We run our own parcel sorting and packing machines and repair them ourselves. We are rebuilding their servo axes and need an inline strain wave gearhead, supplied without a motor, 500 a year.

1. Ratio 100:1. Rated for 15 N m out at 3,000 rpm in. Peaks, with frequent starts and stops, reach 30 N m and 7,300 rpm.
2. The output shaft carries peaks of 1,268 N across it, at the middle of its free end, and 870 N along it.
3. Machine side: 60 mm square flange; pilot 50 h7, 2 mm high; four 5.5 mm holes on a 70 mm circle, with M5 screws fitted from the motor side; shaft 16 h6, ending 27 mm ahead of the mounting face; key DIN 6885 A 5 x 5 x 20.
4. Motor side: NEMA 23, with M4 screws on a 47.14 mm square, pilot 38.1 ±0.05 mm and plain shaft 6.35 x 20.6 mm. The motor weighs up to 1.2 kg and hangs on the gearhead. A later motor may have another face; only that face should then change.
5. At most 115 mm from mounting face to motor face, inside an 85 mm square, and 850 g.
6. Backlash at the output: 30 arc seconds in total at most.
7. IP64, in any attitude. The shaft end gets splashed. Halls are at 5 to 40 °C; the case may reach 60 °C.
8. 20,000 hours at rated load without regreasing. Our fitters must be able to change a motor with hand tools, without opening the greased space.
9. Price aim: €700 each at this volume, tooling included.

**Design reasoning**

**What the loads come to**

1. *Torque and cycles.* Rated output is 15 N m at 30 rpm, or 47 W. With 70 % efficiency assumed, the input needs 15 / 100 / 0.7 = 0.21 N m, and 0.43 N m at peak. The cup flexes twice per input turn, so 20,000 h at 3,000 rpm is 7.2 thousand million cycles. Its stress has to stay low.

2. *Side load.* It acts 15.25 mm ahead of the mounting face and 30 mm ahead of the output bearing's middle: 1,268 N x 0.030 m = 38 N m of tilting moment.

**Which member turns, and what carries it**

3. *The cup turns and opens toward the motor.* Its boss bolts straight to the output shaft, and the wave generator enters from behind. The alternative is a fixed cup and a turning ring. That needs a large output bearing round the ring, which works against the price.

4. *One double-row angular contact bearing, 17 x 40 x 17.5, carries the output.* Two single-row bearings of the same bore, each 12 mm wide, would take 24 mm. That adds 6.5 mm of length with its mass, and a second bearing to buy and set.
   - The outer ring sits 15 mm deep in the housing. The remaining 2.5 mm centres the flange, which nips the ring over a shim.
   - The aluminium seat is 0.025 mm tight. At 60 °C it loses 40 mm x 11.5e-6 x 40 K = 0.018 mm and, at nominal size, still grips. Retaining compound backs it up.

5. *Output shaft in stainless steel 420*, because its end gets wet. The circlip groove leaves 16.2 mm: 1,268 N x 20.9 mm / 417 mm³ = 64 N/mm² in bending. The hollow from the cup side ends behind this groove, so the section is solid.

**Getting 100:1 from a thin cup**

6. *200 teeth in a fixed ring of 202* give 200 / 2 = 100, with the output turning backward. An oval cam in a flexible ball bearing, 30 x 42 x 6.5, springs the 42 mm cup bore by 0.2 mm. The teeth mesh 0.19 mm deep on the long axis and clear by 0.21 mm on the short one.

7. *The cup is 42CrMo4, with a 0.3 mm wall and a 0.35 mm diaphragm.*
   - Under the tooth roots the rim is 0.4 mm: 206,000 x 1.5 x 0.4 x 0.2 / 21.2² = 55 N/mm² in bending, before the notch effect. This stress grows with thickness, so a heavier rim is no safer here.
   - At 30 N m the wall's shear is 30,000 / (2π x 21.15² x 0.3) = 36 N/mm². The diaphragm's, where the boss fillet ends, is 67 N/mm².

8. *Dowels carry the boss joint.* Six M4 screws at 4.8 N m clamp with about 6 kN each. At a friction of 0.1 they hold 35 N m, too close to 30. Three tight 3 mm dowels therefore take the full peak: 30 N m / 9.75 mm / 3 = 1,030 N each, or 145 N/mm² in shear.

9. *The ring is ductile iron, 56 mm across.* Eight M3 screws at 1.7 N m hold it to the housing; they grip 57 N m at a friction of 0.1. It stands 2 mm out and centres the rear housing. The seam screws pass outside it on a 65 mm circle, which makes the body 73 mm across. The 85 mm square allows that, and the ring can be fitted and checked before the rear goes on.

**Keeping motor errors out of a 0.2 mm mesh**

10. *The mesh centres the cam.* A cam fixed to the shaft would bring the motor's errors into the teeth. A pilot at its lower limit, in the widest bore, can sit 0.07 mm off centre, over a third of the mesh depth. So the cam floats 0.2 mm round the shaft's nose, and a bronze Oldham disc drives it.

11. *The disc brings backlash, so cam, disc and shaft are gauged and paired* to 0.010 to 0.020 mm at each tongue. The worst pair gives 2 x 0.01 / 5.6 = 3.6 mrad each way at the input, or ±7 arc seconds at the output.

12. *One sealed 12 x 24 x 6 bearing locates the input shaft; the motor's shaft is its second support.* Two bearings plus a clamped motor shaft would be three supports on one line.

13. *A slit hub and collar grip the plain motor shaft.* The M3 screw at 1.5 N m pulls 2.5 kN: 2 x 0.15 x 2,500 N x 3.2 mm = 2.4 N m, against 0.43 needed. An M8 plug in the adapter gives access to the screw.

**Body, weight and grease**

14. *Four bodies in 6061-T6: flange, housing, rear housing and motor adapter.* Another motor face changes only the adapter while the shaft size stays. Four flutes in the barrel take the machine's screws and key.

15. *Pockets keep the mass down.* The sixteen slots in barrel and bands remove 24 cm³, or 66 g; neck and adapter have more. Without any of them the unit would pass 850 g.

16. *Sealing.* A 17 x 28 x 5 lip seal closes the front. O-rings and sealant close the flange joint and the seam. The input bearing's seals, an O-ring round it and the blind input shaft close the rear. The motor space therefore lies outside the grease. The gearhead has no cables or hoses.

**Making**

At 500 a year and this price, everything is cut from bar or plate; castings would add tooling and still need all their seats machined.

- Flange, housing and rear housing: turned, then milled and anodised. The rear bearing's bore opens toward the gear, so it is cut with the pilot that fits the ring.
- Adapter: milled from plate; recess and motor pilot cut in one clamping.
- Cup and ring: turned, then broached. The cup's wall is thinned on a plug. Tumbling clears the tooth roots.
- Output and input shafts: turned from heat-treated bar; bearing seats ground.
- Cam: bored, then milled oval about that bore.
- Clamp ring, retainer, disc and collar: turned; the disc is grooved and the collar slit.
- Bought: bearings, seals, circlips, shims, key, plug, screws and dowels.

**Assembly and service**

1. Press three dowels and the output bearing into the housing.
2. Join shaft, cup and clamp ring; press them into the bearing; fit shim and circlip.
3. Fit the flange with its seal and shim.
4. Slide the ring over the round cup, screw it down and grease.
5. Press the flexible bearing on the cam. Build the rear housing with input bearing, shaft, paired disc, cam and retainer.
6. Turn the input slowly while the wave generator enters the cup; close the seam.
7. Fit collar, pin, adapter, plug and key.

To change a motor, remove the plug, turn the collar's screw under the hole and slacken it, then unscrew the old motor. Put sealant on the new motor's face. With its screws only snug, tighten the collar, refit the plug, then tighten the motor.

**Check against the brief**

- Ratio: met, 100:1.
- Torque and speed: static stresses are low; running at 30 N m and 7,300 rpm is to be tested.
- Shaft loads: to be tested. I estimate a fatigue safety of about 1.6 at the circlip groove and a tilt of 1.3 to 1.8 mrad, which the diaphragm must absorb. I have yet to work out its stress at that tilt. The load along the shaft puts 870 N / 20.3 mm² = 43 N/mm² on the groove's wall, far below yield.
- Machine and motor interfaces: met; pilot 50 mm, holes on 70 mm and shaft 27 mm out are as asked, and the tightest motor bore, 38.16 mm, takes the largest pilot, 38.15 mm. Another motor face with the same shaft changes only the adapter. The motor's weight puts about 1 N m on the seam, against 12 kN of screw clamp.
- Size: met; 101 mm long of 115, 73 mm across the body and 80 mm across the flange corners, inside the 85 mm square.
- Mass: 850 g met by estimate, at about 750 g. My own aim of 680 g is missed by a tenth.
- Backlash: met when new, about 15 arc seconds in total of the 30 allowed, with ring, cup and cam matched so that the teeth add none; an estimated 18 when hot. Wear of 0.016 mm at each tongue would bring the hot figure to 30, so the disc's wear over its life must be calculated before release.
- IP64: to be tested.
- Case at 60 °C: to be tested. At nominal size the bearing seat still grips by 0.007 mm; at the loose end of its N7 fit, the retaining compound has to hold the ring. At 5 °C the seat is 0.007 mm tighter than at 20 °C; the bearing's preload there needs working out.
- 20,000 hours: to be tested. The cup's tooth roots, which are not peened, the flexible bearing, the disc's wear and the grease are the doubts. First come sums for the roots with their notch and for the bearing's life from its maker's rating, and the grease maker's figure.
- Motor change: met; the greased space stays shut.
- Price: not costed. Bar stock, standard output and input bearings and no casting tools serve it. Quotes for 500 a year, broaches included, must show whether €700 holds.

Trade-offs: ring, cup, cam, disc and input shaft are matched, and are replaced as one set. Without a motor the input shaft's nose wanders within the cam's float.

design.py (build123d, millimetres) builds the pieces and their assembly, and ends with product, the parts list, where each made piece names the folder of its shop programs. Its other words: bodies: what moves as one, the first standing still; joins: how the copies of a body hold; joints: a tree, each at 0 in the pose drawn; flexible: thin and springy; couples: gears, screws, belts and cables; order: each copy with the way it comes from, and how far; show: about six seconds of the product at work; stands: false if it is held, hung or bolted down; mounted: what a wall, door or bench holds; bends: pressed aside as the other moves; part_of: the larger machine; carries: the load of its use; yearly: how many are made in a year; spec: the ratings, loads, sizes and flows of such a product; tolerances: datums, sizes and fits that matter, by piece. Part 1 of 2:

FILE: design.py
"""Inline strain wave gearhead, 100:1, with a 60 mm metric output face and a NEMA 23 motor face.

Torque runs from the motor shaft through collar, input shaft, Oldham disc, oval cam and flexible bearing into the flexspline,
and from its boss into the output shaft. The reaction returns through circular spline and housing to the flange.
A sealed bearing and the motor's shaft carry the input shaft, the mesh centres the cam, and the Oldham disc slides between the two.
Ratings: 15 N m at 3000 rpm in; 30 N m and 7300 rpm at the most, starts and stops included.
The unit is sold without a motor and has no brake, encoder, board or cable. It is greased for life.
Each piece is built about its own z axis, which points toward the motor; y is up.
"""
from collections import namedtuple
from math import cos, degrees, pi, radians, sin, sqrt, tan

from build123d import *


Holes = namedtuple("Holes", "circle count first_angle")
Pockets = namedtuple("Pockets", "radius width depth spans")  # a span is a first angle and a sweep
Bearing = namedtuple("Bearing", "bore outside width inner_land outer_land edge")
Circlip = namedtuple("Circlip", "groove_d thickness width lug")
Teeth = namedtuple("Teeth", "count tip_d thickness way")  # thickness on the pitch line; they point outward (1) or inward (-1)

# Shop sizes
EDGE, FINE_EDGE = 0.3, 0.15  # broken edges; the finer one at seams and on thin rims
LEAD_IN = 0.5  # chamfer on what is pushed together
ROOT_R = 0.5  # turned inside corners
SEAT_R = 0.25  # the same, behind a small bearing or a pilot, or in an O-ring's corner
SLIP = 0.02  # clearance of an H7/g6 pilot, off the inner piece
PRESS = 0.01  # interference of a k5 bearing seat, and of a dowel
JOURNAL_PRESS = 0.015  # interference of the output bearing's m5 journal; steel on steel, so it holds at any temperature
BORE_PRESS = 0.025  # of its N7 seat in the aluminium; it grips to 70 C, and retaining compound holds the ring beyond
SEAT_PLAY = 0.01  # clearance of the input bearing's H7 seat
END_PLAY = 0.1  # of the input bearing between shoulder and circlip
UNDERCUT_W, UNDERCUT = 1, 0.4  # run-out for the grinding wheel at a shoulder: width, and what it takes off the diameter
DRILL_POINT = 140
THREADS = {3: (0.5, 2.5), 4: (0.7, 3.3), 5: (0.8, 4.2), 8: (1.25, 6.8)}  # size: pitch, tap drill
CLEARANCE = {3: 3.4, 4: 4.5, 5: 5.5}
COUNTERBORE = {3: 6, 5: 9}
HEADS = {3: (5.5, 2.5), 4: (7, 3), 5: (8.5, 4)}  # ISO 4762: head diameter, socket
DOWEL_D, DOWEL_L, DOWEL_SEAT, DOWEL_SLIP_D = 2, 8, 4.5, 2.2  # ISO 2338, pressed in on one side; it only clocks, the pilot centres
PIN_D, PIN_SLIP_D = 3, 3.2  # the stouter dowels, in the cup's boss and in the collar
REAMED = {DOWEL_D: DOWEL_D, PIN_D: PIN_D - PRESS}  # size: seat; the small dowel is m6 in H7, and the stouter one's seat is reamed under size
REAMING = 0.2  # a dowel's hole is drilled so much smaller and runs on under the reamed seat; the step stops the dowel
CORD, GLAND_WIDTH, GLAND_DEPTH = 1, 1.2, 0.8  # O-rings and their corner grooves

# Output face: 60 mm metric gearhead flange, pilot 50 h7, four holes on a 70 circle
SQUARE, CORNER_R, FLANGE_T, FLANGE_BLANK_D = 60, 6, 8.5, 81
PILOT_D, PILOT_H = 50, 2
MOUNT_HOLES, MOUNT_HOLE_D = Holes(70, 4, 45), 5.5
FLANGE_SCREW, FLANGE_SCREW_L, FLANGE_SCREW_SEAT, FLANGE_TAP_DEPTH = 5, 10, 6, 9.5
FLANGE_SCREWS = Holes(53.5, 8, 22.5)
FLANGE_DOWEL = Holes(49, 1, 45)
SEAL_D, SEAL_W, SEAL_SUNK = 28, 5, 0.5
SEAL_STOP_D, SEAL_STOP_T = 25.5, 1

# Housing
BARREL_D, BARREL_L, SHOULDER_R = 60, 38, 1
FLUTE_R, FLUTE_L = 7, 32  # about the mounting holes, for their screws and key
BAND_D, FRONT_BAND_L, REAR_BAND_L = 73, 15, 16
HOUSING_L = BARREL_L + FRONT_BAND_L
ABUTMENT_D, ABUTMENT_T = 35, 2  # bears on the output bearing's outer ring
RELIEF_D, WIDE_RELIEF_D, WIDE_RELIEF_L = 54, 57, 10.5  # room round the cup, wider behind the flutes
THROAT_D, WEB_T = 45, 5  # the web that carries the circular spline

# Rear housing
NECK_D, NECK_L, NECK_SPIGOT = 58, 4.5, 2
CHAMBER_DEPTH, CLIP_LAND, HUB_BORE = 7.5, 1.8, 21.5
HUB_END, NECK_BORE = 18, 41
HOUSING_SCREW, HOUSING_SCREW_L, HOUSING_SCREW_GRIP, HOUSING_TAP_DEPTH = 3, 10, 4, 7  # also the adapter's
HOUSING_SCREWS = Holes(65, 6, 0)
HOUSING_DOWEL = Holes(HOUSING_SCREWS.circle, 1, 11)  # 1.5 d clear of counterbore and pocket

# Motor face: NEMA 23, holes on a 47.14 square, pilot 38.1, shaft 6.35 x 20.6
ADAPTER_T = 19
MOTOR_PITCH, MOTOR_SCREW = 47.14, 4
MOTOR_HOLES = Holes(MOTOR_PITCH * sqrt(2), 4, 45)
MOTOR_TAP_DEPTH = 10
MOTOR_PILOT_D, MOTOR_SHAFT_D = 38.1, 6.35
MOTOR_PILOT_BORE = MOTOR_PILOT_D + 0.07  # 38.16 to 38.19, for a pilot of 38.1 +-0.05
MOTOR_SHAFT_BORE = MOTOR_SHAFT_D + SLIP  # F7
ADAPTER_ROOM_D = 42
ADAPTER_SCREWS = Holes(50, 4, 45)
ADAPTER_DOWEL = Holes(ADAPTER_SCREWS.circle, 1, 59)
PLUG, PLUG_L, PLUG_TAP_DEPTH = 8, 6, 8  # access to the collar screw

# Lightening pockets, none deeper than three times its cutter; the sealant on the joint faces shuts them
BARREL_POCKETS = Pockets(25.5, 6, 15.5, [(90 * k - 6, 12) for k in range(4)])
BAND_SPANS = [(21, 28)] + [(60 * k + 11, 38) for k in range(1, 6)]  # the short one leaves room for a dowel
FRONT_BAND_POCKETS = Pockets(HOUSING_SCREWS.circle / 2, 5, 13.5, BAND_SPANS)
REAR_BAND_POCKETS = FRONT_BAND_POCKETS._replace(depth=14.5)
NECK_SPANS = [(90 * k - 22, 44) for k in range(2, 5)]
NECK_POCKETS = Pockets(21.5, 12, 13.5, [(84, 28)] + NECK_SPANS)
ADAPTER_POCKETS = Pockets(22.5, 12, 17, [(102, 10)] + NECK_SPANS)  # the short one leaves room for the plug

# Bearings, circlips and shims
OUTPUT_BEARING = Bearing(17, 40, 17.5, 23.3, 33.5, 0.6)  # 3203 C2; the journal alone takes up its play, and the seat adds preload
OUTPUT_BALLS, OUTPUT_BALL_D, OUTPUT_ROW_PITCH = Holes(28.5, 10, 90), 6.35, 7.5
INPUT_BEARING = Bearing(12, 24, 6, 15.8, 20.5, 0.3)  # 6901-2RS; it takes the wave generator's thrust and shuts the grease in
INPUT_CORD, INPUT_GLAND_W, INPUT_GLAND_DEPTH = 1.5, 2, 1.2  # the O-ring that seals its seat and keeps the outer ring from creeping
BEARING_IN_FLANGE = 2.5  # the outer ring stands out of the housing and centres the flange
OUTPUT_CLIP = Circlip(16.2, 1, 2.3, 3.8)  # DIN 471 17 x 1
INPUT_CLIP = Circlip(11.5, 1, 1.8, 3.3)  # DIN 471 12 x 1
BORE_CLIP = Circlip(25.2, 1.2, 2.6, 4.4)  # DIN 472 24 x 1.2
CLIP_PLAY = 0.1
SHIM_T, OUTPUT_SHIM_D, INPUT_SHIM_D = 0.5, 24, 15  # nominal; picked at assembly to leave no end play behind the circlip
FLANGE_SHIM_T, FLANGE_SHIM_BORE, FLANGE_SHIM_D = 0.2, 28, 39.8  # nominal; picked so that the flange nips the outer ring as it seats

# Gear set, module 0.2165
# Double-arc teeth: a convex tip arc, a common tangent and a full root radius of 0.15. Ring, cup and cam are matched as sets, without backlash.
# The wave is less than the module, so the flanks meet 10 to 25 degrees off the long axis. There the cup's coning
# moves a tooth along its flank and not into it, and straight teeth bear over the ring's whole width.
WAVE = 0.2  # the cam lifts the cup by this on its long axis, and lets it fall as much on the short one
FLANK_ANGLE, FLANK_R, ADDENDUM, DEDENDUM = 12, 0.3, 0.1, 0.25
FLEX_TEETH = Teeth(200, 43.5, 0.33, 1)
RING_TEETH = Teeth(202, FLEX_TEETH.tip_d + SLIP, 0.347, -1)  # the ring slides over the round cup; the wave then meshes them 0.19 deep
RATIO = FLEX_TEETH.count / (FLEX_TEETH.count - RING_TEETH.count)  # input turns for one output turn: -100
CUP_BORE, CUP_L, CUP_WALL, DIAPHRAGM_T, CUP_CORNER_R = 42, 31.5, 0.3, 0.35, 1
TEETH_L, TEETH_RUNOUT = 10, 1.5
BOSS_D, BOSS_T, BOSS_BORE, BOSS_R = 26.5, 2, 12.5, 1
CUP_SCREW, CUP_SCREW_L, CUP_TAP_DEPTH = 4, 8, 5.2
CUP_SCREWS = Holes(19.5, 6, 0)
CUP_DOWELS = Holes(CUP_SCREWS.circle, 3, 90)  # tight in both shaft and boss; they bear the peak torque without the screws' friction
CUP_DOWEL_ZONE = 0.02  # true position of their holes to the pilot bore, in shaft and boss alike
CLAMP_RING_D, CLAMP_RING_T, CLAMP_RING_R, CLAMP_SPIGOT_L, CLAMP_RING_BORE = BOSS_D, 2, 0.8, 4.5, 10
RING_D, RING_W, RING_IN_HOUSING = 56, 6.5, 4.5  # the rest stands out and centres the rear housing
RING_SCREW, RING_SCREW_L, RING_HOLE_D = 3, 12, 3.2
RING_SCREWS = Holes(50, 8, 0)
RING_DOWEL = Holes(THROAT_D + 3 * DOWEL_D, 1, 22.5)  # 1.5 d from the housing's throat

# Wave generator
CAM_D, CAM_BORE, CAM_LIP_D, CAM_LIP_T = 30, 8, 32, 1
FLEX_BEARING_W, BALLS, BALL_D, RACE_T = 6.5, 23, 4, 1.25
CAGE_T, CAGE_W = 1.2, 5.6
CAM_W = FLEX_BEARING_W + CAM_LIP_T
CAM_GROOVE_R, CAM_GROOVE_W, CAM_GROOVE_DEPTH = 9.5, 8, 5.5  # leaves a drilled web, for low inertia
CAM_HOLES, CAM_HOLE_D = Holes(21, 10, 0), 4.5
RETAINER_T, RETAINER_HUB_D, RETAINER_HUB_T = 1.2, 12, 4
CAM_SCREW, CAM_SCREW_L, CAM_TAP_DEPTH = 3, 8, 6

# Oldham coupling: a tongue on the input shaft and one on the cam slide in the crossed grooves of a bronze disc
OLDHAM_D, OLDHAM_WEB, OLDHAM_GROOVE_W, OLDHAM_GROOVE_DEPTH = 15, 1.5, 10, 1.8
OLDHAM_T = OLDHAM_WEB + 2 * OLDHAM_GROOVE_DEPTH
OLDHAM_PLAY = 0.015  # cam, disc and input shaft are gauged and paired to this +-0.005 at each tongue; it is the gearhead's only backlash
OLDHAM_BAND = 0.01  # plus or minus, on each flank of the tongues and grooves
TONGUE_W, TONGUE_H = OLDHAM_GROOVE_W - OLDHAM_PLAY, 2
CAM_FLOAT = 0.2  # cam and disc are free by this all round the shaft's nose
NOSE_D = CAM_BORE - 2 * CAM_FLOAT
RETAINER_PILOT_D, RETAINER_PILOT_L = NOSE_D + 0.05, 0.9  # the retainer seats on the nose, and does not clamp the cam
CAM_END_PLAY = 0.2  # of cam and disc, between the retainer and the shaft's tongue; they stand midway
NOSE_BAND, RETAINER_PILOT_BAND, CAM_BAND, OLDHAM_WEB_BAND = 0.03, 0.03, 0.05, 0.07  # plus or minus, on the four lengths that set that play

# Output shaft: 16 h6 with a key to DIN 6885 A, 5 x 5 x 20
SHAFT_D, SHAFT_OUT, SHAFT_END_L, SHAFT_STEP_L = 16, 27, 23.5, 1
KEY, KEY_L, KEYSEAT, KEY_SETBACK = 5, 20, 3, 0.4
KEYSEAT_W = KEY - 0.03  # P9, so that the key stays in
SEAL_TRACK_D = OUTPUT_BEARING.bore - SLIP  # the bearing passes over it without scoring it
SHAFT_COLLAR_D, SHAFT_FLANGE_T = 21.5, 7.5
SHAFT_HOLLOW_D, SHAFT_HOLLOW_L, SHAFT_PILOT_L = 12, 21, 4  # it ends inside the bearing, so the shaft is solid at the circlip's groove

# Input shaft and collar
NOSE_L = RETAINER_PILOT_L + CAM_END_PLAY + CAM_W + TONGUE_H + OLDHAM_WEB
INPUT_SEAT_L, INPUT_NECK_D, INPUT_L = 9, 10.5, 39
SPLIT_HUB_D, MOTOR_BORE_L, SLIT_W, SLIT_L = 9, 22, 1, 13
COLLAR_D, COLLAR_W = 23, 8  # a dowel, pressed in flush, reaches 1 into the hub and keeps the slack collar in place, slit on slit
COLLAR_SCREW, COLLAR_SCREW_L, COLLAR_SCREW_X, COLLAR_SCREW_SEAT = 3, 10, 7.2, 4.5

# Stations along the axis, from the mounting face toward the motor
AXIS_HEIGHT = BAND_D / 2
AT_SEAL = SEAL_SUNK - PILOT_H
AT_OUTPUT_BEARING = FLANGE_T - BEARING_IN_FLANGE
AT_SEAM = FLANGE_T + HOUSING_L
AT_RING = AT_SEAM - RING_IN_HOUSING
AT_CUP = AT_RING + RING_W - CUP_L
AT_CAM = AT_RING + (RING_W - FLEX_BEARING_W) / 2  # the balls run under the middle of the ring
AT_RETAINER = AT_CAM - CAM_END_PLAY / 2
AT_OLDHAM = AT_CAM + CAM_W + TONGUE_H - OLDHAM_GROOVE_DEPTH
AT_INPUT_SHAFT = AT_RETAINER - RETAINER_PILOT_L
AT_INPUT_BEARING = AT_SEAM + CHAMBER_DEPTH + CLIP_LAND + BORE_CLIP.thickness
AT_ADAPTER = AT_SEAM + REAR_BAND_L + NECK_L
AT_COLLAR = AT_INPUT_SHAFT + INPUT_L - COLLAR_W
REAR_L = REAR_BAND_L + NECK_L + NECK_SPIGOT
SHAFT_L = SHAFT_OUT + AT_CUP
SHAFT_SHOULDER = SHAFT_OUT + AT_OUTPUT_BEARING + OUTPUT_BEARING.width  # from the shaft's tip
SHAFT_GROOVE = SHAFT_OUT + AT_OUTPUT_BEARING - SHIM_T - OUTPUT_CLIP.thickness
INPUT_SHOULDER = AT_INPUT_BEARING - AT_INPUT_SHAFT  # from the input shaft's nose
INPUT_GROOVE = INPUT_SHOULDER + INPUT_BEARING.width + SHIM_T - CLIP_PLAY
BEARING_SEAT_L = OUTPUT_BEARING.width - BEARING_IN_FLANGE  # from the housing's front
RING_SEAT = HOUSING_L - RING_IN_HOUSING
BORE_GROOVE = CHAMBER_DEPTH + CLIP_LAND  # from the rear housing's front
INPUT_GLAND = AT_INPUT_BEARING - AT_SEAM + (INPUT_BEARING.width - INPUT_GLAND_W) / 2
PLUG_Z = AT_COLLAR + COLLAR_W / 2 - AT_ADAPTER  # from the adapter's front


# Sketches and cutters that several pieces share

def polar(radius, angle):
    return radius * cos(radians(angle)), radius * sin(radians(angle))


def circle_of(pattern):
    """The centres of a pattern of holes."""
    circle, count, first = pattern
    return [polar(circle / 2, first + 360 * k / count) for k in range(count)]


def on_front(pattern, z=0):
    return Locations(*[Location((x, y, z), (180, 0, 0)) for x, y in circle_of(pattern)])


def on_back(pattern, z):
    return Locations(*[(x, y, z) for x, y in circle_of(pattern)])


def half_section(*corners):
    """Half of a turned section. A corner is (diameter, z), or (diameter, z, chamfer or fillet, size)."""
    with BuildSketch(Plane.XZ) as section:
        with BuildLine():
            Polyline([(d / 2, z) for d, z, *_ in corners], close=True)
        make_face()
        for d, z, finish, size in sorted((corner for corner in corners if len(corner) == 4), key=lambda corner: corner[3]):
            finish(section.vertices().sort_by_distance((d / 2, z))[0], size)
    return section.sketch


def square_face():
    with BuildSketch() as sketch:
        RectangleRounded(SQUARE, SQUARE, CORNER_R)
    return sketch.sketch


def point_length(d):
    return d / 2 / tan(radians(DRILL_POINT / 2))


def drilled(d, depth):
    """A blind hole down from z = 0, with its lead-in and the drill's point."""
    with BuildPart() as hole:
        revolve(half_section((0, 0), (d + 2 * EDGE, 0), (d, -EDGE), (d, -depth), (0, -depth - point_length(d))), Axis.Z)
    return hole.part


def dowel_seat(d, drill_depth=DOWEL_SEAT + LEAD_IN):
    seat = REAMED[d]
    with BuildPart() as hole:
        revolve(half_section((0, 0), (d + 2 * EDGE, 0), (seat, -EDGE), (seat, -DOWEL_SEAT), (0, -DOWEL_SEAT)), Axis.Z)
        add(drilled(d - REAMING, drill_depth))
    return hole.part


def tap_drill_depth(size, depth):
    return depth + 2 * THREADS[size][0]


def tapped(size, depth):
    """A blind thread down from z = 0, and the tap drill's hole beyond it."""
    core, floor = THREADS[size][1], tap_drill_depth(size, depth)
    with BuildPart() as hole:
        revolve(half_section((0, 0), (size, 0), (size, -depth), (core, -depth), (core, -floor), (0, -floor - point_length(core))), Axis.Z)
    return hole.part


def pockets(pattern, z, way):
    """Curved lightening pockets, from the face at z up (1) or down (-1)."""
    radius, width, depth, spans = pattern
    with BuildPart() as room:
        with BuildSketch(Plane.XY.offset(z)):
            for first, sweep in spans:
                SlotArc(Edge.make_circle(radius, start_angle=first, end_angle=first + sweep), width)
        extrude(amount=way * depth)
    return room.part


def groove(d, z, width, depth=1):
    """The section of a groove round a shaft, with its floor at diameter d."""
    return half_section((d, z), (d + 2 * depth, z), (d + 2 * depth, z + width), (d, z + width))


def keyseat(width, length, floor):
    """The floor of a keyseat that is open at the shaft's tip, z = 0."""
    with BuildSketch(Plane.ZX.offset(floor)) as sketch:
        SlotOverall(2 * length, width)
    return sketch.sketch


def flats(z, angle):
    """What is milled off both sides of an Oldham hub, to leave a tongue that runs at this angle."""
    with BuildSketch(Plane.XY.offset(z)) as sketch:
        Rectangle(OLDHAM_D + 1, OLDHAM_D + 1)
        Rectangle(2 * OLDHAM_D, TONGUE_W, rotation=angle, mode=Mode.SUBTRACT)
    return sketch.sketch


def toothed_outline(teeth):
    """A spline's outline, which reaches a little past the turned tips. The cup has a tooth, and the ring a gap, at each end of the y axis."""
    count, tip_d, thickness, way = teeth
    pitch_r, slope = tip_d / 2 - way * ADDENDUM, radians(FLANK_ANGLE)
    pitch = 2 * pi * pitch_r / count
    root_r = ((pitch - thickness) / 2 * cos(slope) - DEDENDUM * sin(slope)) / (1 - sin(slope))
    flank = [(pitch / 2 - root_r * cos(slope), root_r * (1 - sin(slope)) - DEDENDUM)]
    flank += [(thickness / 2 + FLANK_R * (cos(a) - cos(slope)), FLANK_R * (sin(a) - sin(slope))) for a in (slope, pi / 6, pi / 4)]

    def point(tooth, across, height):
        return polar(pitch_r + way * height, 90 + 360 / count * (tooth + (1 - way) / 4 + across / pitch))

    edges = []
    for k in range(count):
        rise = [point(k, -across, height) for across, height in flank]
        fall = [point(k, across, height) for across, height in flank[::-1]]
        root = [fall[-1], point(k, pitch / 2, -DEDENDUM), point(k + 1, -flank[0][0], flank[0][1])]
        edges += [Edge.make_line(*rise[:2]), Edge.make_three_point_arc(*rise[1:]), Edge.make_line(rise[-1], fall[0]),
                  Edge.make_three_point_arc(*fall[:3]), Edge.make_line(*fall[2:]), Edge.make_three_point_arc(*root)]
    return Face(Wire(edges))


# Fixed pieces

def output_flange_section():
    seal_floor, recess_d, recess_floor = AT_SEAL + SEAL_W, OUTPUT_BEARING.outside + SLIP, AT_OUTPUT_BEARING - FLANGE_SHIM_T
    return half_section(
        (SEAL_D, -PILOT_H, chamfer, EDGE), (PILOT_D, -PILOT_H, chamfer, EDGE), (PILOT_D, 0, fillet, SEAT_R),
        (FLANGE_BLANK_D, 0), (FLANGE_BLANK_D, FLANGE_T),
        (recess_d, FLANGE_T, chamfer, EDGE), (recess_d, recess_floor),
        (ABUTMENT_D, recess_floor), (ABUTMENT_D, seal_floor + SEAL_STOP_T, fillet, SEAT_R),
        (SEAL_STOP_D, seal_floor + SEAL_STOP_T), (SEAL_STOP_D, seal_floor), (SEAL_D, seal_floor, fillet, SEAT_R))


def make_output_flange():
    with BuildPart() as flange:
        revolve(output_flange_section(), Axis.Z)
        extrude(square_face(), FLANGE_T, both=True, mode=Mode.INTERSECT)
        faces = flange.faces().filter_by(Plane.XY).sort_by(SortBy.AREA)[-2:]
        chamfer([edge for face in faces for edge in face.outer_wire().edges()], EDGE)
        with on_front(MOUNT_HOLES):
            CounterSinkHole(MOUNT_HOLE_D / 2, MOUNT_HOLE_D / 2 + EDGE, counter_sink_angle=90)
        with on_front(FLANGE_SCREWS, -PILOT_H):
            CounterBoreHole(CLEARANCE[FLANGE_SCREW] / 2, COUNTERBORE[FLANGE_SCREW] / 2, PILOT_H + FLANGE_SCREW_SEAT)
        with on_back(FLANGE_DOWEL, FLANGE_T):
            add(drilled(DOWEL_SLIP_D, DOWEL_SEAT), mode=Mode.SUBTRACT)
    return flange.part


def housing_section(boring_stock=0):
    bearing_d, relief = OUTPUT_BEARING.outside - BORE_PRESS - boring_stock, BEARING_SEAT_L + ABUTMENT_T
    front_gland, seam_gland = OUTPUT_BEARING.outside + 2 * GLAND_WIDTH, RING_D + 2 * GLAND_WIDTH
    return half_section(
        (front_gland, 0), (BARREL_D, 0, chamfer, FINE_EDGE), (BARREL_D, BARREL_L, fillet, SHOULDER_R),
        (BAND_D, BARREL_L, chamfer, EDGE), (BAND_D, HOUSING_L, chamfer, FINE_EDGE),
        (seam_gland, HOUSING_L), (seam_gland, HOUSING_L - GLAND_DEPTH, fillet, SEAT_R),
        (RING_D, HOUSING_L - GLAND_DEPTH, chamfer, EDGE), (RING_D, RING_SEAT, fillet, SEAT_R),
        (THROAT_D, RING_SEAT, chamfer, EDGE), (THROAT_D, relief), (ABUTMENT_D, relief), (ABUTMENT_D, BEARING_SEAT_L),
        (bearing_d, BEARING_SEAT_L), (bearing_d, GLAND_DEPTH, chamfer, EDGE + boring_stock / 2), (front_gland, GLAND_DEPTH, fillet, SEAT_R))


def make_housing():
    relief = BEARING_SEAT_L + ABUTMENT_T
    with BuildPart() as housing:
        revolve(housing_section(), Axis.Z)
        with BuildSketch(Plane.XY.offset(relief)):
            Circle(RELIEF_D / 2)
        extrude(amount=RING_SEAT - WEB_T - relief, mode=Mode.SUBTRACT)
        with BuildSketch(Plane.XY.offset(RING_SEAT - WEB_T)):
            Circle(WIDE_RELIEF_D / 2)
        extrude(amount=-WIDE_RELIEF_L, mode=Mode.SUBTRACT)
        with BuildSketch():
            with Locations(*circle_of(MOUNT_HOLES)):
                Circle(FLUTE_R)
        extrude(amount=FLUTE_L, mode=Mode.SUBTRACT)
        add(pockets(BARREL_POCKETS, 0, 1), mode=Mode.SUBTRACT)
        add(pockets(FRONT_BAND_POCKETS, HOUSING_L, -1), mode=Mode.SUBTRACT)
        with on_front(FLANGE_SCREWS):
            add(tapped(FLANGE_SCREW, FLANGE_TAP_DEPTH), mode=Mode.SUBTRACT)
        with on_back(HOUSING_SCREWS, HOUSING_L):
            add(tapped(HOUSING_SCREW, HOUSING_TAP_DEPTH), mode=Mode.SUBTRACT)
        for seat in (on_front(FLANGE_DOWEL), on_back(HOUSING_DOWEL, HOUSING_L)):
            with seat:
                add(dowel_seat(DOWEL_D), mode=Mode.SUBTRACT)
        with on_back(RING_SCREWS, RING_SEAT):
            Hole(RING_SCREW / 2, WEB_T)
        with on_back(RING_DOWEL, RING_SEAT):
            add(dowel_seat(DOWEL_D, WEB_T + LEAD_IN), mode=Mode.SUBTRACT)
    return housing.part


def rear_housing_section():
    """The bearing's bore opens toward the gear, so that it is cut with the spline's pilot. Shoulder and circlip hold the ring endwise."""
    bearing_d, shoulder = INPUT_BEARING.outside + SEAT_PLAY, AT_INPUT_BEARING + INPUT_BEARING.width + END_PLAY - AT_SEAM
    return half_section(
        (RING_D, 0, chamfer, EDGE), (BAND_D, 0, chamfer, FINE_EDGE), (BAND_D, REAR_BAND_L, chamfer, EDGE),
        (NECK_D - SLIP, REAR_BAND_L, fillet, ROOT_R), (NECK_D - SLIP, REAR_L, chamfer, EDGE),
        (NECK_BORE, REAR_L, chamfer, EDGE), (NECK_BORE, HUB_END, fillet, ROOT_R),
        (HUB_BORE, HUB_END), (HUB_BORE, shoulder), (bearing_d, shoulder, fillet, SEAT_R),
        (bearing_d, CHAMBER_DEPTH, chamfer, LEAD_IN), (RING_D, CHAMBER_DEPTH, fillet, ROOT_R))


def make_rear_housing():
    with BuildPart() as rear:
        revolve(rear_housing_section(), Axis.Z)
        with BuildSketch(Plane.XY.offset(BORE_GROOVE)):
            Circle(BORE_CLIP.groove_d / 2)
        extrude(amount=BORE_CLIP.thickness + CLIP_PLAY, mode=Mode.SUBTRACT)
        with BuildSketch(Plane.XY.offset(INPUT_GLAND)):
            Circle(INPUT_BEARING.outside / 2 + INPUT_GLAND_DEPTH)
        extrude(amount=INPUT_GLAND_W, mode=Mode.SUBTRACT)
        add(pockets(REAR_BAND_POCKETS, 0, 1), mode=Mode.SUBTRACT)
        add(pockets(NECK_POCKETS, REAR_L, -1), mode=Mode.SUBTRACT)
        with on_back(HOUSING_SCREWS, REAR_BAND_L):
            CounterBoreHole(CLEARANCE[HOUSING_SCREW] / 2, COUNTERBORE[HOUSING_SCREW] / 2, REAR_BAND_L - HOUSING_SCREW_GRIP)
        with on_back(ADAPTER_SCREWS, REAR_L):
            add(tapped(HOUSING_SCREW, HOUSING_TAP_DEPTH), mode=Mode.SUBTRACT)
        with on_front(HOUSING_DOWEL):
            add(drilled(DOWEL_SLIP_D, DOWEL_SEAT), mode=Mode.SUBTRACT)
        with on_back(ADAPTER_DOWEL, REAR_L):
            add(dowel_seat(DOWEL_D), mode=Mode.SUBTRACT)
    return rear.part


def make_motor_adapter():
    with BuildPart() as adapter:
        extrude(square_face(), ADAPTER_T)
        with Locations(Rot(180, 0, 0)):
            CounterBoreHole(MOTOR_PILOT_BORE / 2, NECK_D / 2, NECK_SPIGOT)
        ends = adapter.edges().group_by(Axis.Z)
        chamfer(ends[0] + ends[-1], EDGE)
        with Locations(Rot(180, 0, 0)):
            Hole(ADAPTER_ROOM_D / 2, ADAPTER_POCKETS.depth)
        add(pockets(ADAPTER_POCKETS, 0, 1), mode=Mode.SUBTRACT)
        with on_front(MOTOR_HOLES):
            CounterSinkHole(THREADS[MOTOR_SCREW][1] / 2, MOTOR_SCREW / 2, counter_sink_angle=90)
        with on_back(MOTOR_HOLES, ADAPTER_T):
            Hole(MOTOR_SCREW / 2, MOTOR_TAP_DEPTH)
        with on_back(ADAPTER_SCREWS, ADAPTER_T):
            CounterBoreHole(CLEARANCE[HOUSING_SCREW] / 2, COUNTERBORE[HOUSING_SCREW] / 2, ADAPTER_T - NECK_SPIGOT - HOUSING_SCREW_GRIP)
        with on_front(ADAPTER_DOWEL, NECK_SPIGOT):
            add(drilled(DOWEL_SLIP_D, DOWEL_SEAT), mode=Mode.SUBTRACT)
        with Locations(Location((COLLAR_SCREW_X, SQUARE / 2, PLUG_Z), (-90, 0, 0))):
            CounterBoreHole(THREADS[PLUG][1] / 2, PLUG / 2, PLUG_TAP_DEPTH, SQUARE / 2)
    return adapter.part


def circular_spline_section():
    """The teeth are chamfered at both ends: the front leads over the cup, and the back keeps the load off the cup's rim."""
    bore, pilot = RING_TEETH.tip_d, RING_D - SLIP
    return half_section((bore, 0, chamfer, LEAD_IN), (pilot, 0, chamfer, EDGE), (pilot, RING_W, chamfer, EDGE), (bore, RING_W, chamfer, LEAD_IN))


def make_circular_spline():
    with BuildPart() as ring:
        revolve(circular_spline_section(), Axis.Z)
        with on_back(RING_SCREWS, RING_W):
            Hole(RING_HOLE_D / 2)
        with on_back(RING_DOWEL, RING_W):
            Hole(DOWEL_SLIP_D / 2)
        extrude(toothed_outline(RING_TEETH), RING_W, mode=Mode.SUBTRACT)
    return ring.part


# Output group

def output_shaft_section(grinding_stock=0):
    end, track, journal = (d + grinding_stock for d in (SHAFT_D, SEAL_TRACK_D, OUTPUT_BEARING.bore + JOURNAL_PRESS))
    flange, pilot, hollow = SHAFT_L - SHAFT_FLANGE_T, SHAFT_L - SHAFT_PILOT_L, SHAFT_L - SHAFT_HOLLOW_L
    return half_section(
        (0, 0), (end, 0, chamfer, EDGE + grinding_stock / 2), (end, SHAFT_END_L), (track, SHAFT_END_L + SHAFT_STEP_L),
        (track, SHAFT_GROOVE), (journal, SHAFT_GROOVE + OUTPUT_CLIP.thickness),
        (journal, SHAFT_SHOULDER), (SHAFT_COLLAR_D, SHAFT_SHOULDER), (SHAFT_COLLAR_D, flange, fillet, ROOT_R),
        (BOSS_D, flange, chamfer, EDGE), (BOSS_D, SHAFT_L, chamfer, EDGE),
        (BOSS_BORE, SHAFT_L, chamfer, EDGE), (BOSS_BORE, pilot), (SHAFT_HOLLOW_D, pilot - LEAD_IN),
        (SHAFT_HOLLOW_D, hollow), (0, hollow - point_length(SHAFT_HOLLOW_D)))


def make_output_shaft():
    with BuildPart() as shaft:
        revolve(output_shaft_section(), Axis.Z)
        revolve(groove(OUTPUT_CLIP.groove_d, SHAFT_GROOVE, OUTPUT_CLIP.thickness + CLIP_PLAY), Axis.Z, mode=Mode.SUBTRACT)
        revolve(groove(OUTPUT_BEARING.bore - UNDERCUT, SHAFT_SHOULDER - UNDERCUT_W, UNDERCUT_W), Axis.Z, mode=Mode.SUBTRACT)
        extrude(keyseat(KEYSEAT_W, KEY_SETBACK + KEY_L, SHAFT_D / 2 - KEYSEAT), KEY, mode=Mode.SUBTRACT)
        with on_back(CUP_SCREWS, SHAFT_L):
            add(tapped(CUP_SCREW, CUP_TAP_DEPTH), mode=Mode.SUBTRACT)
        with on_back(CUP_DOWELS, SHAFT_L):
            add(dowel_seat(PIN_D), mode=Mode.SUBTRACT)
    return shaft.part


def flexspline_section():
    wall_d, back, band = CUP_BORE + 2 * CUP_WALL, BOSS_T - DIAPHRAGM_T, CUP_L - TEETH_L
    return half_section(
        (BOSS_BORE, 0), (BOSS_D, 0), (BOSS_D, back, fillet, BOSS_R), (wall_d, back, fillet, CUP_CORNER_R + CUP_WALL),
        (wall_d, band - TEETH_RUNOUT), (FLEX_TEETH.tip_d, band), (FLEX_TEETH.tip_d, CUP_L, chamfer, EDGE),
        (CUP_BORE, CUP_L, chamfer, FINE_EDGE), (CUP_BORE, BOSS_T, fillet, CUP_CORNER_R), (BOSS_BORE, BOSS_T, chamfer, LEAD_IN))


def make_flexspline():
    """Round, as it is cut. The wave generator is drawn WAVE into its wall, and springs its teeth into the ring's at both ends of the long axis.
    In the gearhead the cup is oval"""
    with BuildPart() as cup:
        revolve(flexspline_section(), Axis.Z)
        with on_back(CUP_SCREWS, BOSS_T):
            Hole(CLEARANCE[CUP_SCREW] / 2)
        with on_back(CUP_DOWELS, BOSS_T):
            Hole(REAMED[PIN_D] / 2)
        extrude(toothed_outline(FLEX_TEETH), CUP_L, mode=Mode.INTERSECT)
    return cup.part


def clamp_ring_section():
    """z = 0 bears on the cup's boss; the rounded edge lets the diaphragm flex."""
    return half_section(
        (CLAMP_RING_BORE, -CLAMP_SPIGOT_L), (BOSS_BORE - SLIP, -CLAMP_SPIGOT_L, chamfer, EDGE), (BOSS_BORE - SLIP, 0, fillet, ROOT_R),
        (CLAMP_RING_D, 0, fillet, CLAMP_RING_R), (CLAMP_RING_D, CLAMP_RING_T), (CLAMP_RING_BORE, CLAMP_RING_T))


def make_clamp_ring():
    with BuildPart() as ring:
        revolve(clamp_ring_section(), Axis.Z)
        with on_back(CUP_SCREWS, CLAMP_RING_T):
            Hole(CLEARANCE[CUP_SCREW] / 2)
        with on_back(CUP_DOWELS, CLAMP_RING_T):
            Hole(PIN_SLIP_D / 2)
    return ring.part


# Input group

def oval(mean_d, z=0):
    """The wave's outline, long axis along y."""
    with BuildSketch(Plane.XY.offset(z)) as sketch:
        Ellipse(mean_d / 2 - WAVE, mean_d / 2 + WAVE)
    return sketch.sketch


def cam_section():
    end = CAM_W + TONGUE_H
    return half_section(
        (CAM_BORE, 0, chamfer, EDGE), (CAM_LIP_D, 0), (CAM_LIP_D, CAM_W), (OLDHAM_D, CAM_W, fillet, SEAT_R),
        (OLDHAM_D, end, chamfer, EDGE), (CAM_BORE, end, chamfer, EDGE))


def make_cam():
    with BuildPart() as cam:
        revolve(cam_section(), Axis.Z)
        with BuildSketch():
            Circle(CAM_LIP_D / 2)
            add(oval(CAM_D + PRESS), mode=Mode.SUBTRACT)
        extrude(amount=FLEX_BEARING_W, mode=Mode.SUBTRACT)
        chamfer(cam.edges().filter_by(GeomType.ELLIPSE).sort_by(Axis.Z)[0], EDGE)
        with BuildSketch():
            Circle(CAM_GROOVE_R + CAM_GROOVE_W / 2)
            Circle(CAM_GROOVE_R - CAM_GROOVE_W / 2, mode=Mode.SUBTRACT)
        extrude(amount=CAM_GROOVE_DEPTH, mode=Mode.SUBTRACT)
        with on_back(CAM_HOLES, CAM_W):
            Hole(CAM_HOLE_D / 2)
        extrude(flats(CAM_W, 90), TONGUE_H, mode=Mode.SUBTRACT)
    return cam.part


def oldham_disc_section():
    return half_section((CAM_BORE, 0), (OLDHAM_D, 0), (OLDHAM_D, OLDHAM_T), (CAM_BORE, OLDHAM_T))


def make_oldham_disc():
    with BuildPart() as disc:
        revolve(oldham_disc_section(), Axis.Z)
        for z, angle in ((0, 90), (OLDHAM_T, 0)):
            with Locations((0, 0, z)):
                Box(2 * OLDHAM_D, OLDHAM_GROOVE_W, 2 * OLDHAM_GROOVE_DEPTH, rotation=(0, 0, angle), mode=Mode.SUBTRACT)
        lips = disc.edges().filter_by(GeomType.LINE).group_by(Axis.Z)
        chamfer(lips[0] + lips[-1], EDGE)
    return disc.part


def cam_retainer_section():
    """z = 0 faces the cam and the flexible bearing's inner ring, and takes their thrust toward the output."""
    bore = CLEARANCE[CAM_SCREW]
    return half_section(
        (bore, -RETAINER_HUB_T), (RETAINER_HUB_D, -RETAINER_HUB_T, chamfer, EDGE), (RETAINER_HUB_D, -RETAINER_T, fillet, ROOT_R),
        (CAM_LIP_D, -RETAINER_T), (CAM_LIP_D, 0),
        (RETAINER_PILOT_D, 0), (RETAINER_PILOT_D, -RETAINER_PILOT_L), (bore, -RETAINER_PILOT_L))


def make_cam_retainer():
    with BuildPart() as retainer:
        revolve(cam_retainer_section(), Axis.Z)
    return retainer.part


def input_shaft_section(grinding_stock=0):
    seat, hub = INPUT_BEARING.bore + PRESS + grinding_stock, SPLIT_HUB_D - SLIP
    seat_end, collar, lead_in = INPUT_SHOULDER + INPUT_SEAT_L, INPUT_L - COLLAR_W, EDGE + grinding_stock / 2
    return half_section(
        (0, 0), (NOSE_D, 0, chamfer, EDGE), (NOSE_D, NOSE_L), (OLDHAM_D, NOSE_L, chamfer, EDGE), (OLDHAM_D, INPUT_SHOULDER),
        (seat, INPUT_SHOULDER), (seat, seat_end, chamfer, lead_in), (INPUT_NECK_D, seat_end, fillet, SEAT_R),
        (INPUT_NECK_D, collar), (hub, collar, fillet, SEAT_R), (hub, INPUT_L, chamfer, EDGE), (0, INPUT_L))


def make_input_shaft():
    with BuildPart() as shaft:
        revolve(input_shaft_section(), Axis.Z)
        revolve(groove(INPUT_CLIP.groove_d, INPUT_GROOVE, INPUT_CLIP.thickness + CLIP_PLAY), Axis.Z, mode=Mode.SUBTRACT)
        revolve(groove(INPUT_BEARING.bore - UNDERCUT, INPUT_SHOULDER, UNDERCUT_W), Axis.Z, mode=Mode.SUBTRACT)
        revolve(groove(NOSE_D - UNDERCUT, NOSE_L - UNDERCUT_W, UNDERCUT_W), Axis.Z, mode=Mode.SUBTRACT)
        with Locations((0, 0, INPUT_L)):
            add(drilled(MOTOR_SHAFT_BORE, MOTOR_BORE_L), mode=Mode.SUBTRACT)
            Box(OLDHAM_D, SLIT_W, 2 * SLIT_L, mode=Mode.SUBTRACT)
        with Locations(Rot(180, 0, 0)):
            add(tapped(CAM_SCREW, CAM_TAP_DEPTH), mode=Mode.SUBTRACT)
        with Locations(Location((0, SPLIT_HUB_D / 2, INPUT_L - COLLAR_W / 2), (-90, 0, 0))):
            Hole(PIN_SLIP_D / 2, SPLIT_HUB_D / 2)
        extrude(flats(NOSE_L, 0), TONGUE_H, mode=Mode.SUBTRACT)
    return shaft.part


def collar_section():
    return half_section((SPLIT_HUB_D, 0, chamfer, EDGE), (COLLAR_D, 0, chamfer, EDGE), (COLLAR_D, COLLAR_W), (SPLIT_HUB_D, COLLAR_W))


def make_collar():
    with BuildPart() as collar:
        revolve(collar_section(), Axis.Z)
        with Locations(Location((COLLAR_SCREW_X, COLLAR_D / 2, COLLAR_W / 2), (-90, 0, 0))):
            Hole(COLLAR_SCREW / 2)
            CounterBoreHole(CLEARANCE[COLLAR_SCREW] / 2, COUNTERBORE[COLLAR_SCREW] / 2, COLLAR_D / 2 - COLLAR_SCREW_SEAT, COLLAR_D / 2)
        with Locations(Location((0, COLLAR_D / 2, COLLAR_W / 2), (-90, 0, 0))):
            CounterSinkHole(REAMED[PIN_D] / 2, PIN_D / 2 + EDGE, COLLAR_D / 2, 90)
        Box(COLLAR_D, SLIT_W, COLLAR_W, align=(Align.MIN, Align.CENTER, Align.MIN), mode=Mode.SUBTRACT)
    return collar.part


# Bought pieces

def ball_track():
    return oval((CAM_D + CUP_BORE) / 2, FLEX_BEARING_W / 2).edge()


def ball_centres():
    track = ball_track()
    return [track @ (k / BALLS) for k in range(BALLS)]


def make_flex_ring(bore):
    """A ring of the flexible bearing, oval as it sits on the cam."""
    track = ball_track()
    with BuildPart() as ring:
        extrude(oval(bore + 2 * RACE_T), FLEX_BEARING_W)
        chamfer(ring.edges().filter_by(GeomType.ELLIPSE), EDGE)
        extrude(oval(bore), FLEX_BEARING_W, mode=Mode.SUBTRACT)
        with BuildSketch(Plane(track @ 0, x_dir=(0, 0, 1), z_dir=track % 0)):
            Circle((BALL_D + SLIP) / 2)
        sweep(path=track, mode=Mode.SUBTRACT)
    return ring.part


def make_flex_ball():
    with BuildPart() as ball:
        Sphere(BALL_D / 2)
    return ball.part


def make_flex_cage():
    pitch_d, edge = (CAM_D + CUP_BORE) / 2, (FLEX_BEARING_W - CAGE_W) / 2
    with BuildPart() as cage:
        extrude(oval(pitch_d + CAGE_T, edge), CAGE_W)
        extrude(oval(pitch_d - CAGE_T, edge), CAGE_W, mode=Mode.SUBTRACT)
        with Locations(*ball_centres()):
            Sphere(BALL_D / 2 + SLIP, mode=Mode.SUBTRACT)
    return cage.part


def make_inner_ring(bearing):
    bore, _, width, land, _, edge = bearing
    with BuildPart() as ring:
        revolve(half_section((bore, 0, chamfer, edge), (land, 0), (land, width), (bore, width, chamfer, edge)), Axis.Z)
    return ring.part


def make_input_outer_ring(gap=0.1, sunk=0.3):
    """With the balls and the seals, which lie a little under the faces."""
    _, outside, width, inner_land, land, edge = INPUT_BEARING
    with BuildPart() as ring:
        revolve(half_section(
            (inner_land + gap, sunk), (land, sunk), (land, 0), (outside, 0, chamfer, edge), (outside, width, chamfer, edge),
            (land, width), (land, width - sunk), (inner_land + gap, width - sunk)), Axis.Z)
    return ring.part


def output_rows():
    return [(0, 0, (OUTPUT_BEARING.width + side * OUTPUT_ROW_PITCH) / 2) for side in (-1, 1)]


def make_output_inner_ring():
    with BuildPart() as ring:
        add(make_inner_ring(OUTPUT_BEARING))
        with Locations(*output_rows()):
            Torus(OUTPUT_BALLS.circle / 2, OUTPUT_BALL_D / 2 + SLIP, mode=Mode.SUBTRACT)
    return ring.part


def make_output_outer_ring():
    """With its two rows of balls as one solid, without their cages"""
    _, outside, width, _, land, edge = OUTPUT_BEARING
    with BuildPart() as ring:
        revolve(half_section((land, 0), (outside, 0, chamfer, edge), (outside, width, chamfer, edge), (land, width)), Axis.Z)
        with Locations(*output_rows()), Locations(*circle_of(OUTPUT_BALLS)):
            Sphere(OUTPUT_BALL_D / 2)
    return ring.part


def make_lip_seal(grip=0.2, case=1.2, dust_lip_d=19.5, step=0.3):
    """With a dust lip, closed side out. Case and lips are drawn into the bore and the shaft that they press on."""
    shaft, outside = OUTPUT_BEARING.bore, SEAL_D + grip
    with BuildPart() as seal:
        revolve(half_section(
            (shaft - grip, step), (dust_lip_d, step), (dust_lip_d, 0), (outside, 0, chamfer, EDGE), (outside, SEAL_W, chamfer, LEAD_IN),
            (outside - 2 * case, SEAL_W), (outside - 2 * case, case), (dust_lip_d, case), (dust_lip_d, SEAL_W - LEAD_IN),
            (shaft + 1, SEAL_W - LEAD_IN), (shaft - grip, SEAL_W - case), (shaft + 1, case), (shaft - grip, step + LEAD_IN)), Axis.Z)
    return seal.part


def make_o_ring(bore, cord=CORD):
    with BuildPart() as ring:
        Torus((bore + cord) / 2, cord / 2)
    return ring.part


def make_circlip(clip, in_bore=False, eye_d=1.7):
    groove_d, thickness, width, lug = clip
    way, gap = (-1, 5) if in_bore else (1, 1)
    with BuildPart() as ring:
        with BuildSketch():
            Circle(max(groove_d / 2, groove_d / 2 + way * width))
            Circle(min(groove_d / 2, groove_d / 2 + way * width), mode=Mode.SUBTRACT)
            eye_r = groove_d / 2 + way * (lug + CLIP_PLAY) / 2
            eyes = [polar(eye_r, side * degrees((gap + lug) / 2 / eye_r)) for side in (1, -1)]
            with Locations(*eyes):
                Circle((lug - CLIP_PLAY) / 2)
                Circle(eye_d / 2, mode=Mode.SUBTRACT)
            Rectangle(groove_d, gap, align=(Align.MIN, Align.CENTER), mode=Mode.SUBTRACT)
        extrude(amount=thickness)
    return ring.part


def make_shim(bore, outside, thickness=SHIM_T):
    with BuildPart() as shim:
        revolve(half_section((bore + SLIP, 0), (outside, 0), (outside, thickness), (bore + SLIP, thickness)), Axis.Z)
    return shim.part


def make_key(size, length):
    """Lies on y = 0, from z = 0."""
    with BuildPart() as key:
        with BuildSketch(Plane.ZX):
            with Locations((length / 2, 0)):
                SlotOverall(length, size)
        extrude(amount=size)
        chamfer(key.edges().filter_by(Plane.ZX), FINE_EDGE)
    return key.part


def make_screw(size, length):
    head_d, socket = HEADS[size]
    with BuildPart() as screw:
        revolve(half_section((0, -length), (size, -length, chamfer, 0.12 * size), (size, 0), (head_d, 0), (head_d, size, chamfer, 0.1 * size), (0, size)), Axis.Z)
        with BuildSketch(Plane.XY.offset(size)):
            RegularPolygon(socket / 2, 6, major_radius=False)
        extrude(amount=-0.55 * size, mode=Mode.SUBTRACT)
    return screw.part


def make_plug(socket=4, socket_depth=3, point=0.6):
    with BuildPart() as plug:
        revolve(half_section((0, -PLUG_L), (PLUG, -PLUG_L, chamfer, point), (PLUG, 0), (0, 0)), Axis.Z)
        with BuildSketch():
            RegularPolygon(socket / 2, 6, major_radius=False)
        extrude(amount=-socket_depth, mode=Mode.SUBTRACT)
    return plug.part


def make_dowel(size):
    d = REAMED[size] + PRESS
    with BuildPart() as dowel:
        revolve(half_section((0, 0), (d, 0, chamfer, EDGE), (d, DOWEL_L, chamfer, EDGE), (0, DOWEL_L)), Axis.Z)
    return dowel.part


def at(station, x=0, y=0):
    """Lays a piece's z along the gearhead's axis, at this station."""
    return Plane(origin=(station, x, AXIS_HEIGHT + y), x_dir=(0, 1, 0), z_dir=(1, 0, 0)).location


def around(station, pattern):
    return [at(station, x, y) for x, y in circle_of(pattern)]

if __name__ == "__main__":
    flange_screw, cup_screw = make_screw(FLANGE_SCREW, FLANGE_SCREW_L), make_screw(CUP_SCREW, CUP_SCREW_L)
    ring_screw, housing_screw = make_screw(RING_SCREW, RING_SCREW_L), make_screw(HOUSING_SCREW, HOUSING_SCREW_L)
    dowel, pin, ball = make_dowel(DOWEL_D), make_dowel(PIN_D), make_flex_ball()
    upright = Rot(-90, 0, 0)
    behind_input_bearing = AT_INPUT_BEARING + INPUT_BEARING.width
    assembly = Compound(children=[
        at(FLANGE_T) * make_housing(),  # Housing-1
        at(0) * make_output_flange(),  # Output flange-1
        at(AT_SEAM) * make_rear_housing(),  # Rear housing-1
        at(AT_ADAPTER) * make_motor_adapter(),  # Motor adapter-1
        at(AT_RING) * make_circular_spline(),  # Circular spline-1
        at(-SHAFT_OUT) * make_output_shaft(),  # Output shaft-1
        at(AT_CUP) * make_flexspline(),  # Flexspline-1
        at(AT_CUP + BOSS_T) * make_clamp_ring(),  # Clamp ring-1
        at(AT_CAM) * make_cam(),  # Cam-1
        at(AT_RETAINER) * make_cam_retainer(),  # Cam retainer-1
        at(AT_OLDHAM) * make_oldham_disc(),  # Oldham disc-1
        at(AT_INPUT_SHAFT) * make_input_shaft(),  # Input shaft-1
        at(AT_COLLAR) * make_collar(),  # Collar-1
        at(AT_CAM) * make_flex_ring(CAM_D),  # Flexible bearing inner ring-1
        at(AT_CAM) * make_flex_ring(CUP_BORE - 2 * RACE_T),  # Flexible bearing outer ring-1
        at(AT_CAM) * make_flex_cage(),  # Flexible bearing cage-1
        *[at(AT_CAM) * Location(centre) * ball for centre in ball_centres()],  # Flexible bearing ball
        at(AT_OUTPUT_BEARING) * make_output_inner_ring(),  # Output bearing inner ring-1
        at(AT_OUTPUT_BEARING) * make_output_outer_ring(),  # Output bearing outer ring-1
        at(AT_INPUT_BEARING) * make_inner_ring(INPUT_BEARING),  # Input bearing inner ring-1
        at(AT_INPUT_BEARING) * make_input_outer_ring(),  # Input bearing outer ring-1
        at(AT_OUTPUT_BEARING - SHIM_T) * make_shim(OUTPUT_BEARING.bore, OUTPUT_SHIM_D),  # Output shim-1
        at(AT_OUTPUT_BEARING - FLANGE_SHIM_T) * make_shim(FLANGE_SHIM_BORE, FLANGE_SHIM_D, FLANGE_SHIM_T),  # Flange shim-1
        at(AT_OUTPUT_BEARING - SHIM_T - OUTPUT_CLIP.thickness) * make_circlip(OUTPUT_CLIP),  # Output circlip-1
        at(behind_input_bearing) * make_shim(INPUT_BEARING.bore, INPUT_SHIM_D),  # Input shim-1
        at(behind_input_bearing + SHIM_T) * make_circlip(INPUT_CLIP),  # Input circlip-1
        at(AT_SEAM + BORE_GROOVE) * make_circlip(BORE_CLIP, in_bore=True),  # Bore circlip-1
        at(AT_SEAL) * make_lip_seal(),  # Lip seal-1
        at(FLANGE_T + GLAND_DEPTH / 2) * make_o_ring(OUTPUT_BEARING.outside),  # Flange O-ring-1
        at(AT_SEAM - GLAND_DEPTH / 2) * make_o_ring(RING_D),  # Seam O-ring-1
        at(AT_SEAM + INPUT_GLAND + INPUT_GLAND_W / 2) * make_o_ring(INPUT_BEARING.outside, INPUT_CORD),  # Input O-ring-1
        at(KEY_SETBACK - SHAFT_OUT, y=SHAFT_D / 2 - KEYSEAT) * make_key(KEY, KEY_L),  # Output key-1
        *[place * Rot(180, 0, 0) * flange_screw for place in around(FLANGE_SCREW_SEAT, FLANGE_SCREWS)],  # Flange screw
        *[place * cup_screw for place in around(AT_CUP + BOSS_T + CLAMP_RING_T, CUP_SCREWS)],  # Cup screw
        *[place * ring_screw for place in around(AT_RING + RING_W, RING_SCREWS)],  # Spline screw
        *[place * housing_screw for place in around(AT_SEAM + HOUSING_SCREW_GRIP, HOUSING_SCREWS)],  # Housing screw
        *[place * housing_screw for place in around(AT_SEAM + REAR_L + HOUSING_SCREW_GRIP, ADAPTER_SCREWS)],  # Adapter screw
        at(AT_RETAINER - RETAINER_HUB_T) * Rot(180, 0, 0) * make_screw(CAM_SCREW, CAM_SCREW_L),  # Cam screw-1
        at(AT_COLLAR + COLLAR_W / 2, COLLAR_SCREW_X, COLLAR_SCREW_SEAT) * upright * make_screw(COLLAR_SCREW, COLLAR_SCREW_L),  # Collar screw-1
        at(AT_COLLAR + COLLAR_W / 2, COLLAR_SCREW_X, SQUARE / 2) * upright * make_plug(),  # Access plug-1
        around(FLANGE_T + DOWEL_SEAT - DOWEL_L, FLANGE_DOWEL)[0] * dowel,  # Dowel-1
        around(AT_RING - DOWEL_SEAT, RING_DOWEL)[0] * dowel,  # Dowel-2
        around(AT_SEAM - DOWEL_SEAT, HOUSING_DOWEL)[0] * dowel,  # Dowel-3
        around(AT_SEAM + REAR_L - DOWEL_SEAT, ADAPTER_DOWEL)[0] * dowel,  # Dowel-4
        *[place * pin for place in around(AT_CUP - DOWEL_SEAT, CUP_DOWELS)],  # Cup dowel
        at(AT_COLLAR + COLLAR_W / 2, y=COLLAR_D / 2 - DOWEL_L) * upright * pin,  # Collar pin-1
    ])


def copies(name, count):
    return [f"{name}-{k + 1}" for k in range(count)]


def put(names, way, travel):
    return {"put": [names] if isinstance(names, str) else names, "from": way, "travel": travel}


def oldham_flanks(width, angle, z):
    """The toleranced faces of a tongue or groove that runs at this angle."""
    return [{"at": [*polar(width / 2, angle + side), z], "place": OLDHAM_BAND} for side in (90, -90)]


def on_face(inner_d, z):
    """A point on the ring-shaped end face at this z."""
    return [0, inner_d / 2 + 2 * EDGE, z]


def cup_dowel_holes(face, way):
    """The toleranced holes in the joint face at this z, which run up (1) or down (-1); face and pilot bore are the datums."""
    z = face + way * BOSS_T / 2
    return {"datums": [[BOSS_D / 2 - 2 * EDGE, 0, face], [BOSS_BORE / 2, 0, z]],
            "features": [{"at": [x, y, z], "d": REAMED[PIN_D], "position": CUP_DOWEL_ZONE} for x, y in circle_of(CUP_DOWELS)]}


FRONT, BACK, TOP = [-1, 0, 0], [1, 0, 0], [0, 0, 1]
ANODISED = {"material": "aluminium 6061-T6", "finish": "aluminium"}
ALLOY_STEEL = {"material": "alloy steel 42CrMo4", "finish": "steel"}
FLEXIBLE_BEARING = {"bought": "flexible ball bearing 30 x 42 x 6.5", "material": "bearing steel 100Cr6", "finish": "steel"}
DOUBLE_ROW_BEARING = {"bought": "double-row angular contact ball bearing 3203 C2, 17 x 40 x 17.5", "material": "bearing steel 100Cr6", "finish": "steel"}
SEALED_BEARING = {"bought": "sealed ball bearing 6901-2RS, 12 x 24 x 6", "material": "bearing steel 100Cr6", "finish": "steel"}
BLACK = {"finish": "blackened steel"}
FLEXIBLE_BEARING_PARTS = ["Flexible bearing inner ring-1", "Flexible bearing outer ring-1", "Flexible bearing cage-1", *copies("Flexible bearing ball", BALLS)]
LOAD_POINT = [SHAFT_END_L / 2 - SHAFT_OUT, 0, AXIS_HEIGHT]

product = {
    "name": "Strain wave gearhead, 60 mm frame, 100:1",
    "yearly": 500,
    "pieces": {
        "Housing": {"folder": "housing", **ANODISED},
        "Output flange": {"folder": "output_flange", **ANODISED},
        "Rear housing": {"folder": "rear_housing", **ANODISED},
        "Motor adapter": {"folder": "motor_adapter", **ANODISED},
        "Circular spline": {"folder": "circular_spline", "material": "ductile iron", "finish": "steel"},
        "Output shaft": {"folder": "output_shaft", "material": "stainless steel 420", "finish": "stainless steel"},  # QT800 bar; its end gets wet
        "Flexspline": {"folder": "flexspline", **ALLOY_STEEL, "flexible": True},
        "Clamp ring": {"folder": "clamp_ring", **ALLOY_STEEL},
        "Cam": {"folder": "cam", **ALLOY_STEEL},
        "Cam retainer": {"folder": "cam_retainer", "material": "aluminium 7075-T6", "finish": "aluminium"},
        "Oldham disc": {"folder": "oldham_disc", "material": "phosphor bronze", "finish": "bronze"},
        "Input shaft": {"folder": "input_shaft", **ALLOY_STEEL},
        "Collar": {"folder": "collar", "material": "aluminium 7075-T6", "finish": "aluminium"},
        "Flexible bearing inner ring": {**FLEXIBLE_BEARING, "grams": 6},
        "Flexible bearing outer ring": {**FLEXIBLE_BEARING, "grams": 7.8},
        "Flexible bearing cage": {**FLEXIBLE_BEARING, "material": "PA6", "finish": "#c9a45c plastic", "grams": 0.5},
        "Flexible bearing ball": {**FLEXIBLE_BEARING, "grams": 0.26},
        "Output bearing inner ring": {**DOUBLE_ROW_BEARING, "grams": 25},
        "Output bearing outer ring": {**DOUBLE_ROW_BEARING, "grams": 71},
        "Input bearing inner ring": {**SEALED_BEARING, "grams": 3.5},
        "Input bearing outer ring": {**SEALED_BEARING, "grams": 7.5},
        "Output shim": {"bought": "shim washer DIN 988 17 x 24 x 0.5", "material": "spring steel", "finish": "steel", "grams": 0.9},
        "Flange shim": {"bought": "shim washer DIN 988 28 x 40 x 0.2", "material": "spring steel", "finish": "steel", "grams": 1},
        "Output circlip": {"bought": "circlip DIN 471 17 x 1", "material": "spring steel", **BLACK, "grams": 0.8, "flexible": True},
        "Input shim": {"bought": "shim washer 12 x 15 x 0.5", "material": "spring steel", "finish": "steel", "grams": 0.25},
        "Input circlip": {"bought": "circlip DIN 471 12 x 1", "material": "spring steel", **BLACK, "grams": 0.5, "flexible": True},
        "Bore circlip": {"bought": "circlip DIN 472 24 x 1.2", "material": "spring steel", **BLACK, "grams": 1.4, "flexible": True},
        "Lip seal": {"bought": "radial shaft seal TC 17 x 28 x 5 NBR", "material": "rubber NBR", "finish": "black rubber", "grams": 4},
        "Flange O-ring": {"bought": "ORING 40x1", "material": "rubber NBR"},
        "Seam O-ring": {"bought": "ORING 56x1", "material": "rubber NBR"},
        "Input O-ring": {"bought": "ORING 24x1.5", "material": "rubber NBR"},
        "Output key": {"bought": "parallel key DIN 6885 A 5 x 5 x 20", "material": "steel C45", "finish": "steel", "grams": 3.7},
        "Flange screw": {"bought": f"ISO4762 M{FLANGE_SCREW}x{FLANGE_SCREW_L}", **BLACK},
        "Cup screw": {"bought": f"ISO4762 M{CUP_SCREW}x{CUP_SCREW_L}", **BLACK},
        "Spline screw": {"bought": f"ISO4762 M{RING_SCREW}x{RING_SCREW_L}", **BLACK},
        "Housing screw": {"bought": f"ISO4762 M{HOUSING_SCREW}x{HOUSING_SCREW_L}", **BLACK},
        "Adapter screw": {"bought": f"ISO4762 M{HOUSING_SCREW}x{HOUSING_SCREW_L}", **BLACK},
        "Cam screw": {"bought": f"ISO4762 M{CAM_SCREW}x{CAM_SCREW_L}", **BLACK},
        "Collar screw": {"bought": f"ISO4762 M{COLLAR_SCREW}x{COLLAR_SCREW_L}", **BLACK},
        "Access plug": {"bought": f"ISO4026 M{PLUG}x{PLUG_L}", **BLACK},
        "Dowel": {"bought": f"ISO2338 {DOWEL_D}x{DOWEL_L}"},
        "Cup dowel": {"bought": f"ISO2338 {PIN_D}x{DOWEL_L}"},
        "Collar pin": {"bought": f"ISO2338 {PIN_D}x{DOWEL_L}"},
    },
    "bodies": {
        "frame": ["Housing-1"],
        "output": ["Output shaft-1", "Output key-1", "Output bearing inner ring-1", "Output shim-1", "Output circlip-1",
                   "Flexspline-1", "Clamp ring-1", *copies("Cup dowel", CUP_DOWELS.count), *copies("Cup screw", CUP_SCREWS.count)],
        "input": ["Input shaft-1", "Input bearing inner ring-1", "Input shim-1", "Input circlip-1", "Collar-1", "Collar screw-1", "Collar pin-1",
                  "Oldham disc-1", "Cam-1", "Cam retainer-1", "Cam screw-1", *FLEXIBLE_BEARING_PARTS],  # only the oval's shape turns with the cam: the outer ring turns with the cup, and the balls roll between
    },
